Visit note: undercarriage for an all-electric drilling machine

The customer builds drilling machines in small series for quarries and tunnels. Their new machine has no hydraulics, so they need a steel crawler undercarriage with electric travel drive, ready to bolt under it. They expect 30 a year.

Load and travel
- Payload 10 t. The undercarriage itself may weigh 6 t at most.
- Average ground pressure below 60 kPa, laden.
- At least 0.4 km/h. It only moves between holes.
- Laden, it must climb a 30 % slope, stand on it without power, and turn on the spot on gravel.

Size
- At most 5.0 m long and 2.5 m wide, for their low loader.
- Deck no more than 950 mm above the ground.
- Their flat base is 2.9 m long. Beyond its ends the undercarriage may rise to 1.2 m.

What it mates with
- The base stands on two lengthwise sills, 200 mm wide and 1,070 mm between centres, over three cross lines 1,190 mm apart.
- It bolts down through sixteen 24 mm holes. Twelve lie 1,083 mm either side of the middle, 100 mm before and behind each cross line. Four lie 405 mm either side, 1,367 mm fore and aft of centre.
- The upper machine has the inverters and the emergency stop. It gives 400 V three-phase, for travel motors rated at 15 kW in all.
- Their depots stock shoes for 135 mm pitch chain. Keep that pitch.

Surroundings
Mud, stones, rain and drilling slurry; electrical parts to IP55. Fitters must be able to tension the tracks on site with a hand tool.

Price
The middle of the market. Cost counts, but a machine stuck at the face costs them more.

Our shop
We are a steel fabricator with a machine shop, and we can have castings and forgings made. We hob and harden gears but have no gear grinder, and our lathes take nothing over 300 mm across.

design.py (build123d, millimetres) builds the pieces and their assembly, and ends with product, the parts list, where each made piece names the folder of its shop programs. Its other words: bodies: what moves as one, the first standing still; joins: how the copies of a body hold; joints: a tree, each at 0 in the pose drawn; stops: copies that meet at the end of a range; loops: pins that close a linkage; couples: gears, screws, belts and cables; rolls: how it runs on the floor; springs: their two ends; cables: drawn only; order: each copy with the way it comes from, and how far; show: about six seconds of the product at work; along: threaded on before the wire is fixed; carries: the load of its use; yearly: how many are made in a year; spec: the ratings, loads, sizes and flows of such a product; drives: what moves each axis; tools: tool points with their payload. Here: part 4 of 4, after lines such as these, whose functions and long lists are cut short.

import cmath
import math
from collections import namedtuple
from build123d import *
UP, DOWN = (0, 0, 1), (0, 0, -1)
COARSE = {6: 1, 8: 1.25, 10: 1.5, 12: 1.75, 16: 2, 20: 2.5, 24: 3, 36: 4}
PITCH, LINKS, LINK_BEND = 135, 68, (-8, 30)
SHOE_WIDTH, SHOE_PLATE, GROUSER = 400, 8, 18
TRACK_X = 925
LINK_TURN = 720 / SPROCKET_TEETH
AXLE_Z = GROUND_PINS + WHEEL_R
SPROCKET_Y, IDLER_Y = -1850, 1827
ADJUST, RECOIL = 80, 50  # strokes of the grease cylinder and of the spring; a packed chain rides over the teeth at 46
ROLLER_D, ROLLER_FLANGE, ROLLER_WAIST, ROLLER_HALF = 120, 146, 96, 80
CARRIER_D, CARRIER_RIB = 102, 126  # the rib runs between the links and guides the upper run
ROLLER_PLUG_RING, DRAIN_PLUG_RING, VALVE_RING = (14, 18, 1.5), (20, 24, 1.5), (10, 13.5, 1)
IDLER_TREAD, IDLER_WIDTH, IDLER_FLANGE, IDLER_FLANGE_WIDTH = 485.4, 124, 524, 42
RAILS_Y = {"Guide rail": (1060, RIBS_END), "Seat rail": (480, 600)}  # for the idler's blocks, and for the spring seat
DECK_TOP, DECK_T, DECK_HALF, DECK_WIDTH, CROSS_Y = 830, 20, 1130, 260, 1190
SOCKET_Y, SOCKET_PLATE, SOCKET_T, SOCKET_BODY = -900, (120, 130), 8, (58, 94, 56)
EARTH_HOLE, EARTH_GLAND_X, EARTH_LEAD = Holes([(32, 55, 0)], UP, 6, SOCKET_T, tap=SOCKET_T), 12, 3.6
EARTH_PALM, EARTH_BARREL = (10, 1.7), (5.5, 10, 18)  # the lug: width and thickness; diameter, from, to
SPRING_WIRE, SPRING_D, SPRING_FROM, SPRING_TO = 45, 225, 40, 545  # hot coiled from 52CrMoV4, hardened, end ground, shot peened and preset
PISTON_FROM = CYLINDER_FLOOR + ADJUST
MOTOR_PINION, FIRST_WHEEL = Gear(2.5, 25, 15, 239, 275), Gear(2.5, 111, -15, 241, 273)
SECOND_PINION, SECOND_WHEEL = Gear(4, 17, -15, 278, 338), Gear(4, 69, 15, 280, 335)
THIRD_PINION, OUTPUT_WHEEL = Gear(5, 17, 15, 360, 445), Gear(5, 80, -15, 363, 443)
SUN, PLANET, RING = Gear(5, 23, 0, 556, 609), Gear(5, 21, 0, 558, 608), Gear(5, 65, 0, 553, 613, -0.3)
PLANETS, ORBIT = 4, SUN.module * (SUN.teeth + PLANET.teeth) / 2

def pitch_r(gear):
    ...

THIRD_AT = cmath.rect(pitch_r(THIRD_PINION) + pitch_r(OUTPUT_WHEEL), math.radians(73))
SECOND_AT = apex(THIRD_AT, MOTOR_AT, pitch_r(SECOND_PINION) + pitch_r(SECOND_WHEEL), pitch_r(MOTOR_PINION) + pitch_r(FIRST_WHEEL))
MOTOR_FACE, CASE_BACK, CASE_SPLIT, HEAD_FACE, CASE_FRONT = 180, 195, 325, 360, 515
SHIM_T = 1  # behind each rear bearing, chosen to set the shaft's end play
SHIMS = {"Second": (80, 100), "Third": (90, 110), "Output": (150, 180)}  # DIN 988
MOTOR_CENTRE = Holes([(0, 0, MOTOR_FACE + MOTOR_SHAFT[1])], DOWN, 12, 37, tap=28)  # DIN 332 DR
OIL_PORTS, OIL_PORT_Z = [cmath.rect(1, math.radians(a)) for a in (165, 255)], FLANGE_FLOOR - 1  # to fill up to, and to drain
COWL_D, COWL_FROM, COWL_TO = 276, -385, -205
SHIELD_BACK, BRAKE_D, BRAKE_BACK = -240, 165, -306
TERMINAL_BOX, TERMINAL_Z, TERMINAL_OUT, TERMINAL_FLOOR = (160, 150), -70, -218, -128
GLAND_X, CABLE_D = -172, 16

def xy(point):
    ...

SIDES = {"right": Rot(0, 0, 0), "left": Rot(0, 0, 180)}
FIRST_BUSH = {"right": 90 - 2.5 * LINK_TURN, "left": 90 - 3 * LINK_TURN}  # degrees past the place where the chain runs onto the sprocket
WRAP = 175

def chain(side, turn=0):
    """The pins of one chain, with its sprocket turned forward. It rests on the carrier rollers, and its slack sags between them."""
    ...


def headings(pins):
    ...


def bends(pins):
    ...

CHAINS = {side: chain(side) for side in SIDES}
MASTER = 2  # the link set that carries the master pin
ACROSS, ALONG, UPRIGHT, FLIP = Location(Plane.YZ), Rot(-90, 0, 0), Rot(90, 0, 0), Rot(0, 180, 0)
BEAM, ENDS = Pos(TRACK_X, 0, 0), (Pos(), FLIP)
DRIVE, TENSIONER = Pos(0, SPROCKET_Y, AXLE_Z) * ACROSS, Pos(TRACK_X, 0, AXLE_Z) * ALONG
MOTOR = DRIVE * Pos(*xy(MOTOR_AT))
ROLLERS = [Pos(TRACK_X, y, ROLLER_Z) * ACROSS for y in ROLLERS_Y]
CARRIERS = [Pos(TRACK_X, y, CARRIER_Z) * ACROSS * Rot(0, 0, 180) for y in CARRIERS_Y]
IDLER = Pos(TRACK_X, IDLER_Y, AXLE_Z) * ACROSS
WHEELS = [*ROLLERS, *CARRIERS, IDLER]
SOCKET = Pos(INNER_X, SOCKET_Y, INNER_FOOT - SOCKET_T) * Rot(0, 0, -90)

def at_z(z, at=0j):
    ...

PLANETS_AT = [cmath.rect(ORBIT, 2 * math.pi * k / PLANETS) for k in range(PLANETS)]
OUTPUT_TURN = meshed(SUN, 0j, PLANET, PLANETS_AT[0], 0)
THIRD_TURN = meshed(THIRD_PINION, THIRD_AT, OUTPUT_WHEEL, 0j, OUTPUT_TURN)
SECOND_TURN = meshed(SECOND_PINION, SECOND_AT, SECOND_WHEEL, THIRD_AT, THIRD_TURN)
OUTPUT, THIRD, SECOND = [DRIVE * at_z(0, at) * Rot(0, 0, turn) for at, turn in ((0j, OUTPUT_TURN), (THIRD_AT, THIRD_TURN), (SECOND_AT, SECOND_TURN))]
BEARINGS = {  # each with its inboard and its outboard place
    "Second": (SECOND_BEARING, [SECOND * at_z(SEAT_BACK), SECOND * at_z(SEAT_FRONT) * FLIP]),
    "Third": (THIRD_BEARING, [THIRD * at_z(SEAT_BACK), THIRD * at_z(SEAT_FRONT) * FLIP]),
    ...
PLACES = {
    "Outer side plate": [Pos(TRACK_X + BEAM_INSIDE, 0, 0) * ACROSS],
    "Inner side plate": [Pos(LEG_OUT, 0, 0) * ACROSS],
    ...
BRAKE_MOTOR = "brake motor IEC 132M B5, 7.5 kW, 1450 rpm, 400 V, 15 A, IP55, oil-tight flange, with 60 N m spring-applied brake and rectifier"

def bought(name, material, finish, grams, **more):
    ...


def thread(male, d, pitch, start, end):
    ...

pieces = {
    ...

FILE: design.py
    **{name: bought(f"flat sealing ring DIN 7603 {d} x {outside} x {t}, copper, for M{d}", "copper", "copper", round((outside ** 2 - d ** 2) * t * 0.007, 1))
       for name, (d, outside, t) in (("Roller plug ring", ROLLER_PLUG_RING), ("Drain plug ring", DRAIN_PLUG_RING), ("Valve ring", VALVE_RING))},
    **{f"{name} shim": bought(f"shim ring {d} x {outside} x {SHIM_T}, steel, DIN 988", "steel", "steel", round((outside ** 2 - d ** 2) * SHIM_T * 0.0062))
       for name, (d, outside) in SHIMS.items()},
    "Earth lug": bought("bare ring terminal 6 mm2, M6", "copper, tinned", "tin", 2.1),
    "Cable clip": bought("P-clip 16 mm, band 15 wide, rubber-lined steel, M6", "steel", "zinc steel", 14),
    "Power socket": bought("keyed heavy-duty connector 6 + PE, male insert, 500 V 35 A, IP65, surface housing with M25 and M12 glands", "aluminium", "dark grey paint", 420),
}
pieces["Motor rotor"]["threads"] = thread(False, MOTOR_CENTRE.d, COARSE[MOTOR_CENTRE.d], MOTOR_CENTRE.at[0][2], MOTOR_CENTRE.at[0][2] - MOTOR_CENTRE.tap)

bodies = {"frame": ["Middle crossbeam-1"]}
joins, joints, stops, loops, couples, drives, springs, cables = [], [], [], [], [], [], [], []
ROLLING = [-1, 0, 0]  # a positive turn about it drives toward +y
OUT, IN, FORE, AFT = (1, 0, 0), (-1, 0, 0), (0, 1, 0), (0, -1, 0)
WHEEL_NAMES = [f"roller {k + 1}" for k in range(len(ROLLERS))] + [f"carrier roller {k + 1}" for k in range(len(CARRIERS))] + ["idler"]


class Side:
    """Names, points and directions of the right side, carried over to either side."""

    def __init__(self, name):
        self.name, self.index, self.turn = name, list(SIDES).index(name), SIDES[name]

    def __call__(self, piece, *which):
        count = len(PLACES[piece])
        return [f"{piece}-{self.index * count + k + 1}" for k in which or range(count)]

    def every(self, *names):
        return [copy for name in names for copy in self(name)]

    def point(self, place):
        return list((self.turn * place).position)

    def way(self, direction):
        return [round(v, 6) for v in self.point(Pos(direction))]

    def put(self, copies, direction, travel, **more):
        return {"put": self(copies) if isinstance(copies, str) else copies, "from": self.way(direction), "travel": travel, **more}

    def aside(self, name, first, steps):
        return {"group": f"{self.name} {name}", "steps": [{"put": first}, *steps]}

    def group(self, name, first, steps, direction, travel, **more):
        return [self.aside(name, first, steps), self.put([f"@{self.name} {name}"], direction, travel, **more)]

    def joint(self, name, copies, place, on=None, **more):
        name = f"{self.name} {name}"
        bodies[name] = copies
        joints.append({"name": name, "type": "hinge", "on": f"{self.name} {on}" if on else "frame", "moves": name, "at": self.point(place), "axis": ROLLING, **more})


def join(how, these, those):
    """A seal or cap of rubber holds by its own squeeze or stretch; "press" stands for that"""
    joins.extend([a, b, how] for a in these for b in those)


def half_frame(s):
    """A track beam with its legs and inner beam, MAG fillet welded."""
    walls = s.every("Outer side plate", "Inner side plate")
    rails = [[copy for name in RAILS_Y for copy in s(name, *pair)] for pair in ((0, 1), (2, 3))]
    for k, wall in enumerate(walls):
        join("weld", [wall], s("Roller strip", k) + rails[k] + s.every("Top plate", "Bulkhead", "Stiffener", "Arch", "Beam floor", "End plate"))
        join("weld", s("Fork flange", k), [wall] + s("Top plate"))
    join("weld", s.every("End plate", "Seat strap"), s.every("Top plate", "Drive seat"))
    join("weld", s("Beam floor"), s("End plate") + s("Stiffener", 0))
    join("weld", s("Seat gusset"), s.every("End plate", "Drive seat"))
    join("weld", s("Top plate"), s.every("Nut bar", "Bulkhead", "Stiffener", "Arch"))
    join("weld", s("Roller strip"), s.every("Bulkhead", "Stiffener", "End plate"))
    join("weld", s("Guide rail", 0, 2), s("Arch")[1:])
    legs = [s("End leg plate", 0) + s("Cradle plate", 0), s("Middle leg plate"), s("End leg plate", 1) + s("Cradle plate", 1)]
    for k, leg in enumerate(legs):
        join("weld", leg, s.every("Inner side plate", "Top plate") + s("Roller strip", 1) + s("Leg roof", k) + s("Leg floor", k))
    join("weld", s("Leg floor"), s("Roller strip", 1))
    join("weld", s("Inner beam"), s.every("Cradle plate", "Middle leg plate", "Beam cap", "End pad", "Middle pad", "Socket plate"))
    for k in (0, 1):
        join("weld", s("End leg plate", k), s("Beam cap", k))
        join("weld", s("Knee plate", k), legs[2 * k] + s("Leg floor", 2 * k))
        join("weld", s("Wing", k), s("End pad", k))
    join("weld", s("Middle pad"), ["Middle crossbeam-1"])
    return s.group("half frame", s("Inner side plate"), [
        s.put(rails[1], OUT, 60), s.put(s("Roller strip", 1), DOWN, 40), s.put(s.every("Bulkhead", "Stiffener", "Arch"), UP, 320),
        *s.group("outer wall", s("Outer side plate"), [s.put(rails[0], IN, 60), s.put(s("Roller strip", 0), DOWN, 40)], OUT, 100),
        *s.group("top plate", s("Top plate"), [s.put("Nut bar", DOWN, 30)], UP, 60), s.put("Fork flange", UP, 100),
        s.put("Beam floor", AFT, 200), s.put("End plate", AFT, 40), s.put("Drive seat", AFT, 40), s.put("Seat gusset", OUT, 250), s.put("Seat strap", UP, 150),
        s.put(sum(legs, []), IN, 60), s.put("Leg roof", UP, 300), s.put("Leg floor", DOWN, 350), s.put("Knee plate", IN, 130),
        *s.group("inner beam", s("Inner beam"), [s.put(s("Beam cap", 0), AFT, 30), s.put(s("Beam cap", 1), FORE, 30), s.put("Socket plate", DOWN, 30)], UP, 260),
        s.put(s.every("End pad", "Middle pad"), UP, 40)], OUT, 200)


def cross_box(s, other):
    join("weld", s("Cross box"), s("Box end"))
    join("weld", s("Box end", 0), s("End leg plate", 0) + s("Cradle plate", 0) + s("Knee plate", 0) + s("Wing", 0))
    join("weld", s("Box end", 1), other("End leg plate", 1) + other("Cradle plate", 1) + other("Knee plate", 1) + other("Wing", 1))
    return s.group("cross box", s("Cross box"), [s.put(s("Box end", 0), OUT, 30), s.put(s("Box end", 1), IN, 30)], UP, 400)


def wheel_steps(s, k, shell, holders):
    """A roller or the idler on its shaft, between two collars or slide blocks."""
    bushes, turning, fixed = [s(name, 2 * k, 2 * k + 1) for name in ("Bronze bush", "Turning seal ring", "Fixed seal ring")]
    s.joint(WHEEL_NAMES[k], [shell] + bushes + turning, WHEELS[k], "adjuster" if WHEELS[k] is IDLER else None)
    join("press", [shell], bushes + turning)
    join("press", s("Roller shaft", k), holders)
    steps = [s.put(s("Roller shaft", k), OUT, 230)]
    for end, way in enumerate((OUT, IN)):
        join("press", [fixed[end]], [holders[end]])
        steps += [s.put([bushes[end]], way, 120), s.put([turning[end], fixed[end]], way, 80), s.put([holders[end]], way, 70)]
    return steps + [s.put(s(name, k), OUT, 30) for name in ("Roller plug ring", "Roller plug")]


def rollers(s):
    steps, bolts = [], s.every("Roller bolt", "Carrier bolt")
    for k, shell in enumerate(s.every("Roller shell", "Carrier shell")):
        way = DOWN if k < len(ROLLERS) else UP
        steps += s.group(WHEEL_NAMES[k], [shell], wheel_steps(s, k, shell, s("Roller collar", 2 * k, 2 * k + 1)), way, 300)
        steps.append(s.put(bolts[4 * k:4 * k + 4], way, 300))
    return steps + [s.put("Chain guide", DOWN, 200), s.put("Guide bolt", DOWN, 200)]


def tensioner(s):
    last, idler = len(WHEELS) - 1, s("Idler wheel")
    s.joint("recoil", s.every("Spring seat", "Spring pilot", "Tie rod", "Tie nut", "Grease cylinder", "Cylinder screw", "Valve ring", "Grease valve"),
            TENSIONER * at_z(SPRING_TO), type="slide", axis=s.way(AFT), range=[0, RECOIL])
    # Grease behind the valve holds the adjuster against the chain. 0 is a new chain, and no stop: it goes 40 further out as the chain wears
    s.joint("adjuster", s.every("Yoke", "Slide block", "Yoke screw", "Push rod", "Piston", "Piston seal", "Wear ring") + s("Roller shaft", last)
            + s("Roller plug ring", last) + s("Roller plug", last) + s("Fixed seal ring", 2 * last, 2 * last + 1), TENSIONER * at_z(PISTON_FROM), "recoil",
            type="slide", axis=s.way(AFT), range=[0, ADJUST], holds_by="load")
    for joint, at, pair in (("recoil", 0, ("Tie nut", "Back plate")), ("recoil", RECOIL, ("Tie rod", "Back plate")), ("adjuster", ADJUST, ("Piston", "Grease cylinder"))):
        stops.append({"joint": f"{s.name} {joint}", "at": at, "between": s.every(*pair)})
    springs.append({"copy": s("Recoil spring")[0], "from": ["frame", s.point(TENSIONER * at_z(SPRING_FROM))],
                    "to": [f"{s.name} recoil", s.point(TENSIONER * at_z(SPRING_TO))]})
    join("weld", s("Spring pilot"), s("Spring seat"))
    join("press", s("Tie rod"), s("Spring seat"))
    join("press", s("Push rod"), s.every("Yoke", "Piston"))
    join("press", s("Piston seal"), s("Piston"))
    return [  # a press holds the spring short while its nut goes on
        *s.group("spring pack", s("Spring seat"), [
            s.put("Spring pilot", AFT, 40), s.put("Tie rod", FORE, 560), s.put("Recoil spring", AFT, 520), s.put("Back plate", AFT, 110), s.put("Tie nut", AFT, 60),
            s.put("Grease cylinder", FORE, 40), s.put("Cylinder screw", FORE, 320), s.put("Valve ring", OUT, 100), s.put("Grease valve", OUT, 100)], FORE, 1900),
        {"put": s("Back plate bolt"), "path": [s.way((0, -70, 0)), s.way((0, 0, -320))]},
        *s.group("idler", idler, [
            *wheel_steps(s, last, idler[0], s("Slide block")), s.put("Yoke", AFT, 40), s.put("Yoke screw", AFT, 90), s.put("Push rod", AFT, 60),
            s.put("Piston", AFT, 60), s.put("Piston seal", AFT, 40), {"put": s("Wear ring"), "in_place": "wound"}], FORE, 1220)]

def final_drive(s):
    """Motor, three helical stages and a planetary stage: 324 turns to one of the sprocket."""
    outer, inner = [{name: s(f"{name} bearing {ring} ring") for name in BEARINGS} for ring in ("outer", "inner")]

    def bearing(name, k):
        return [outer[name][k], inner[name][k]]

    def wound_in(gear, place):
        return {"lead": round(2 * math.pi * pitch_r(gear) / math.tan(math.radians(gear.helix)), 2), "at": s.point(place)}

    def couple(follows, drive, ratio, between, **more):
        couples.append({"follows": f"{s.name} {follows}", "drive": f"{s.name} {drive}", "ratio": ratio, "between": between, **more})

    s.joint("sprocket", s.every("Sprocket", "Sprocket shaft", "Sprocket bolt", "Planet carrier", "Planet pin", "Circlip", "Carrier keeper", "Keeper screw", "Locknut",
                                "Tab washer", "Hub seal turning ring", "Needle cage") + inner["Hub"], DRIVE * at_z(TRACK_X))
    for k, at in enumerate(PLANETS_AT):
        needles = s("Needle cup", 2 * k, 2 * k + 1)
        s.joint(f"planet {k + 1}", s("Planet gear", k) + needles, DRIVE * at_z(PLANET.start, at), "sprocket")
        join("press", s("Planet gear", k), needles)
        couple(f"planet {k + 1}", "sprocket", -RING.teeth / PLANET.teeth, s("Planet gear", k) + s("Ring gear"), planet=True)
    s.joint("output shaft", s.every("Hollow shaft", "Output wheel", "Output key", "Sun shaft", "Draw washer", "Draw screw", "Shaft cap") + inner["Output"],
            OUTPUT * at_z(CASE_SPLIT))
    s.joint("third shaft", s.every("Third shaft", "Second wheel", "Second key") + inner["Third"], THIRD * at_z(CASE_SPLIT))
    s.joint("second shaft", s.every("Second shaft", "First wheel", "First key") + inner["Second"], SECOND * at_z(CASE_SPLIT))
    s.joint("rotor", s.every("Motor rotor", "Motor pinion", "Pinion washer", "Pinion screw", "Motor key", "Motor fan", "Brake disc") + inner["Motor"], MOTOR)
    couple("output shaft", "sprocket", 1 + RING.teeth / SUN.teeth, s("Sun shaft") + s("Planet gear", 0), planet=True)
    couple("third shaft", "output shaft", -OUTPUT_WHEEL.teeth / THIRD_PINION.teeth, s.every("Third shaft", "Output wheel"))
    couple("second shaft", "third shaft", -SECOND_WHEEL.teeth / SECOND_PINION.teeth, s.every("Second shaft", "Second wheel"))
    couple("rotor", "second shaft", -FIRST_WHEEL.teeth / MOTOR_PINION.teeth, s.every("Motor pinion", "First wheel"))
    # 49.4 N m x 324 x 0.9, and half as much again from the inverter; 1450 rpm gives 0.49 km/h
    drives.append({"joint": f"{s.name} sprocket", "by": s.every("Motor stator", "Motor rotor"), "rated": 14400, "peak": 21600, "speed": 26.8, "brake": True})

    for shaft, fitted in (("Second shaft", s("First wheel") + inner["Second"]), ("Third shaft", s("Second wheel") + inner["Third"]),
                          ("Hollow shaft", s.every("Output wheel", "Shaft cap") + inner["Output"]), ("Motor rotor", s("Motor pinion")),
                          ("Sprocket shaft", s("Hub seal turning ring") + inner["Hub"]), ("Hub drum", s("Hub seal fixed ring") + outer["Hub"]),
                          ("Planet carrier", s("Planet pin")), ("Rear case", s("Case dowel", 0, 1)), ("Front case", s("Case dowel", 2, 3))):
        join("press", s(shaft), fitted)
    for k, case in enumerate(("Rear case", "Front case")):
        join("press", s(case), s("Lip seal", k))
    for k in range(PLANETS):
        join("snap", s("Circlip", k), s("Planet pin", k))
    join("glue", s("Rating plate"), s("Rear case"))

    motor = s.every(*[name for name, piece in pieces.items() if piece.get("bought") == BRAKE_MOTOR])
    # The first wheel lies between the third shaft's bearing and its wheel: both shafts are meshed, and two grippers slide them into their seats at once
    shaft_pair = {"group": f"{s.name} shaft pair", "steps": [
        s.aside("second shaft", s("Second shaft"), [s.put("First key", (0, *xy(cmath.rect(1, math.radians(SECOND_TURN)))), 40), s.put("First wheel", IN, 90),
                                                    s.put(bearing("Second", 0), IN, 40), s.put(bearing("Second", 1), OUT, 40)]),
        {"put": [f"@{s.name} second shaft"]},
        *s.group("third shaft", s("Third shaft"), [s.put("Second key", (0, *xy(cmath.rect(1, math.radians(THIRD_TURN)))), 50), s.put("Second wheel", IN, 150),
                                                   s.put(bearing("Third", 0), IN, 40)], (0, *xy((THIRD_AT - SECOND_AT) / abs(THIRD_AT - SECOND_AT))), 150)]}
    # The joints of case halves, motor, flange, ring gear and drum are closed with anaerobic flange sealant
    gearbox = [
        s.put(s.every(*[f"{name} shim" for name in SHIMS]), OUT, 140),
        s.put(bearing("Output", 0), OUT, 140), s.put(s("Case dowel", 0, 1), OUT, 40),
        shaft_pair, s.put(["@" + shaft_pair["group"]], OUT, 160),
        *s.group("output shaft", s("Hollow shaft"), [s.put("Output key", (0, *xy(cmath.rect(1, math.radians(OUTPUT_TURN)))), 40), s.put("Output wheel", OUT, 170)],
                 OUT, 320, **wound_in(OUTPUT_WHEEL, OUTPUT)),
        s.put(bearing("Third", 1), OUT, 70),  # it overhangs the output wheel, and follows it: warmed to 110 C, it slips on without force
        s.put(bearing("Output", 1), OUT, 70),
        s.put("Front case", OUT, 220), s.put("Case screw", IN, 170), s.put(s("Lip seal", 0), IN, 40), s.put(s("Lip seal", 1), OUT, 40),
        s.put("Cover gasket", FORE, 30), s.put("Inspection cover", FORE, 30), s.put("Inspection bolt", FORE, 40),
        s.put("Drain plug ring", IN, 40), s.put("Drain plug", IN, 40),
        s.put("Breather", UP, 40), s.put("Rating plate", UP, 30), s.put(s("Case dowel", 2, 3), OUT, 40),
        s.put("Output flange", OUT, 40), s.put("Flange screw", OUT, 90), *[s.put(s("Taper plug", k), (0, *xy(port)), 30) for k, port in enumerate(OIL_PORTS)],
        s.put("Sun shaft", OUT, 170), s.put("Draw washer", IN, 250), s.put("Draw screw", IN, 290), s.put("Shaft cap", IN, 40),
        s.put("Cable clip", IN, 40), s.put("Clip screw", IN, 40),
        *s.group("motor", motor, [s.put("Motor pinion", OUT, 100), s.put("Pinion washer", OUT, 20), s.put("Pinion screw", OUT, 60)],
                 IN, 120, **wound_in(MOTOR_PINION, MOTOR)),  # only its rotor turns
        *[{"put": s("Motor bolt", *pair), "path": [s.way((-32, 0, 0)), s.way((0, reach, 0))]} for pair, reach in (((0, 3), 250), ((1, 2), -250))]]
    planets = [step for k, at in enumerate(PLANETS_AT) for step in s.group(f"planet {k + 1}", s("Planet gear", k), [
        s.put(s("Needle cup", 2 * k + j) + s("Needle cage", 2 * k + j), way, 40) for j, way in enumerate((IN, OUT))], (0, *xy(at / ORBIT)), 110)]
    hub = [
        s.put(bearing("Hub", 1), OUT, 100), s.put(s.every("Hub seal fixed ring", "Hub seal turning ring"), OUT, 50), s.put("Sprocket shaft", OUT, 280),
        s.put(bearing("Hub", 0), IN, 170), s.put(s.every("Tab washer", "Locknut"), IN, 130),
        *s.group("carrier", s("Planet carrier"), [s.put("Carrier keeper", IN, 100), *planets, s.put("Planet pin", IN, 120), s.put("Circlip", OUT, 60)], IN, 100),
        s.put("Keeper screw", IN, 120), s.put("Ring gear", IN, 80)]
    return [*s.group("drive", s("Rear case"), [*gearbox, *s.group("hub", s("Hub drum"), hub, OUT, 80), s.put("Ring screw", OUT, 420)], IN, 180),
            s.put("Seat bolt", OUT, 200), s.put("Sprocket", OUT, 200), s.put("Sprocket bolt", OUT, 200)]


def link_hinge(k):
    """The link set that the kth swings on, the pin between them, and the sense of the swing. Both halves of a chain hang from its first link set."""
    return (k - 1, k, 1) if k < LINKS // 2 else ((k + 1) % LINKS, (k + 1) % LINKS, -1)


def track(s):
    """A closed chain. The links are laid and pinned; then each shoe goes on over the lip of the one before."""
    pins, x, aside = CHAINS[s.name], s.point(BEAM)[0], s.way((SHOE_WIDTH + 30, 0, 0))
    laid, shod, pressed_pins = [], [], []
    for k, heading in enumerate(headings(pins)):
        n, name, along = s.index * LINKS + k + 1, f"{s.name} link {k + 1}", cmath.rect(1, -math.radians(heading))
        shoe, bush, links = f"Shoe-{n}", f"Track bush-{n}", [f"Right link-{n}", f"Left link-{n}"]
        seals, bolts, nuts = [[f"{piece}-{count * (n - 1) + j + 1}" for j in range(count)] for piece, count in (("Joint seal", 2), ("Shoe bolt", 4), ("Shoe nut", 4))]
        if k == MASTER:
            pin = [f"Master pin-{s.index + 1}", f"Spring pin-{s.index + 1}"]
            closing = [s.put(pin[:1], OUT, 300), {"put": pin[1:], "path": [[0, *xy(40 * along)], [0, *xy(200j * along)]]}]
            join("press", pin[:1], pin[1:] + links)
        else:
            pin = [f"Track pin-{n - s.index - (k > MASTER)}"]
            pressed_pins += pin
            join("press", pin, links)
        steps = [{"put": [bush]}]
        for j, hand in enumerate((1, -1)):
            join("press", [links[j]], [bush, seals[j]])
            steps += [{"put": [links[j]], "from": [hand, 0, 0], "travel": 40}, {"put": [seals[j]], "path": [[-15 * hand, 0, 0], [0, *xy(60 * along)]]},
                      {"put": nuts[j::2], "from": [hand, 0, 0], "travel": 50}]
        laid += [{"group": name, "steps": steps}, {"put": ["@" + name], "path": [[0, *xy(85j * along)], aside]}]
        lifted = [[0, *xy(60j * along)], aside]
        shod.append([{"put": [shoe], "path": [aside] if k == MASTER else lifted}, {"put": bolts, "path": lifted}])
        (on, at, sense), copies = link_hinge(k), [shoe, bush] + links + pin + seals + bolts + nuts
        if k:
            s.joint(f"link {k + 1}", copies, Pos(), f"link {on + 1}", at=[x, *xy(pins[at])], limp=True,
                    range=sorted(round(sense * (limit - bends(pins)[at]), 1) for limit in LINK_BEND))
        else:  # the teeth take every bush in turn, without end
            s.joint("link 1", copies, DRIVE * at_z(TRACK_X), limp=True, range=[-round(FIRST_BUSH[s.name]), round(WRAP - LINK_TURN - FIRST_BUSH[s.name])])
            couples.append({"follows": name, "drive": f"{s.name} sprocket", "ratio": 1, "between": [bush] + s("Sprocket")})
    loops.append({"between": [f"{s.name} link {LINKS // 2 + k}" for k in (0, 1)], "at": [x, *xy(pins[LINKS // 2])], "axis": ROLLING})
    return [*laid, s.put(pressed_pins, OUT, 300), *closing, *sum(shod[MASTER + 1:] + shod[:MASTER + 1], [])]


def wiring(s):
    def through(place, direction):
        return ["frame", s.point(place), s.way(direction)]

    clips = [place * Pos(0, 20, CABLE_D / 2 + 2.2) for place in PLACES["Cable clip"]]
    entry = SOCKET * FLIP * Pos(0, 0, SOCKET_BODY[2] / 2)
    cables.append({"d": CABLE_D, "finish": "black rubber", "through": [
        through(MOTOR * Pos(GLAND_X, -26, TERMINAL_Z), DOWN), through(MOTOR * Pos(GLAND_X, -108, TERMINAL_Z), DOWN),
        through(MOTOR * Pos(GLAND_X + 10, -175, TERMINAL_Z + 70), OUT), through(MOTOR * Pos(-130, -230, 140), (0.7, 0.5, -0.5)),
        *[through(clip * Pos(x, 0, 0), FORE) for clip in clips for x in (10, -10)],
        through(Pos(215, -1400, 450), FORE), through(Pos(270, -1060, 455), FORE), through(entry * Pos(0, -80, 0), OUT), through(entry * Pos(0, -16, 0), OUT)]})
    cables.append({"d": 6, "finish": "black rubber", "through": [
        through(MOTOR * Pos(-150, 0, TERMINAL_Z - 52), IN), through(MOTOR * Pos(-150, 0, TERMINAL_Z - 80), IN), through(MOTOR * Pos(-124, 0, COWL_TO + 8), IN),
        through(MOTOR * Pos(-124, 0, SHIELD_BACK - 5), IN), through(MOTOR * Pos(-BRAKE_D / 2 - 1, 0, BRAKE_BACK + 25), FORE)]})
    gland, lug = entry * Pos(EARTH_GLAND_X, SOCKET_BODY[1] / 2), PLACES["Earth lug"][0] * Pos(EARTH_BARREL[2], 0, EARTH_BARREL[0] / 2)
    cables.append({"d": EARTH_LEAD, "finish": "green plastic", "through": [
        through(gland * Pos(0, -7), OUT), through(gland * Pos(0, 42), OUT), through(gland * Pos(-22, 67, -12.5), AFT),
        through(lug * Pos(16, 0), IN), through(lug * Pos(-6, 0), IN)]})
    return [s.put("Power socket", DOWN, 500), s.put("Socket screw", DOWN, 500), s.put("Earth lug", DOWN, 500), s.put("Earth screw", DOWN, 500),
            s.put("Adjuster cover", OUT, 80), s.put("Cover bolt", OUT, 80)]


right, left = map(Side, SIDES)
# The frame stands on trestles until the tracks are on, and each chain is closed with its adjuster let back
order = [*half_frame(right), *half_frame(left), *cross_box(right, left), *cross_box(left, right),
         right.put(right("Wing") + left("Wing") + ["Middle crossbeam-1"], UP, 60)]
for stage in (tensioner, rollers, final_drive, track, wiring):
    order += stage(right) + stage(left)
order.append({"put": right("Film wrap") + left("Film wrap"), "in_place": "wound"})


def running(side, turn):
    """Every joint of one track, with its sprocket turned forward by so many degrees."""
    run = PITCH * turn / LINK_TURN
    spins = [math.degrees(2 * run / d) for d in [ROLLER_D] * len(ROLLERS) + [CARRIER_D] * len(CARRIERS)] + [turn]
    swung = [now - drawn_at for now, drawn_at in zip(headings(chain(side, turn)), headings(CHAINS[side]))]
    links = {f"link {k + 1}": (swung[k] - swung[link_hinge(k)[0]] + 180) % 360 - 180 for k in range(1, LINKS)}
    moves = {"sprocket": turn, **dict(zip(WHEEL_NAMES, spins)), **links}
    return {f"{side} {name}": round(value, 5) for name, value in moves.items()}


FRAMES = 12
poses = [{**running("right", LINK_TURN * k / FRAMES), **running("left", LINK_TURN * k / FRAMES), "roll": PITCH * k / FRAMES} for k in range(1, round(4.5 * FRAMES) + 1)]
show = [{"move": pose, "seconds": 1 / FRAMES, "steady": True} for pose in poses + poses[-2:3 * FRAMES - 2:-1]]

product = {
    "name": "Steel crawler undercarriage, 10 t, electric drive",
    "yearly": 30,
    "pieces": pieces, "bodies": bodies, "joins": joins, "joints": joints, "stops": stops, "loops": loops, "couples": couples, "drives": drives, "springs": springs,
    "rolls": {"along": [0, 1, 0], "wheels": []},  # it runs on its shoes, and no wheel touches the ground
    # The upper machine is bolted to the deck's 16 holes and bears on all six pads
    "tools": [{"on": "Middle crossbeam-1", "at": [0, 0, DECK_TOP], "payload_kg": 10000}],
    "carries": [{"on": right("Wing") + left("Wing") + ["Middle crossbeam-1"], "newtons": 98100}],
    # The supply comes from the upper machine's cabinet, which is left out; the cables end at the two sockets
    #   Motor rail, one a side: 25 A fuses -> 11 kW inverter with overload trip, 3 x 400 V, 15 A (23 A peak) -> socket pins 1 to 3 -> 4G4 screened cores -> U, V, W.
    #   Earth: the socket's leading PE contact -> fourth core -> the motor's earth stud; and -> 6 mm2 lead -> the frame's own earth screw, on bare metal.
    #   Brake rail, one a side: 2 A fuses -> contactor, 400 V, 0.3 A -> socket pins 5 and 6 -> 2 x 1.5 pair of the same cable -> rectifier -> two-core lead -> 180 V coil.
    #   The upper machine's stop button takes both inverters' torque off and drops both contactors, so that the brakes close. No encoders or sensors.
    "cables": cables,
    "order": order, "show": show,
    "spec": {"grams": 4600000, "size": [2 * DECK_HALF, 4390, None], "volts": 400, "watts": 15000, "ip": 55,
             "loads": [{"on": "Idler wheel-1", "newtons": 21000, "way": list(OUT), "at": [TRACK_X, IDLER_Y, AXLE_Z - IDLER_FLANGE / 2]},  # a laden skid turn
                       {"in": "Grease cylinder-1", "bar": 270}]},
}
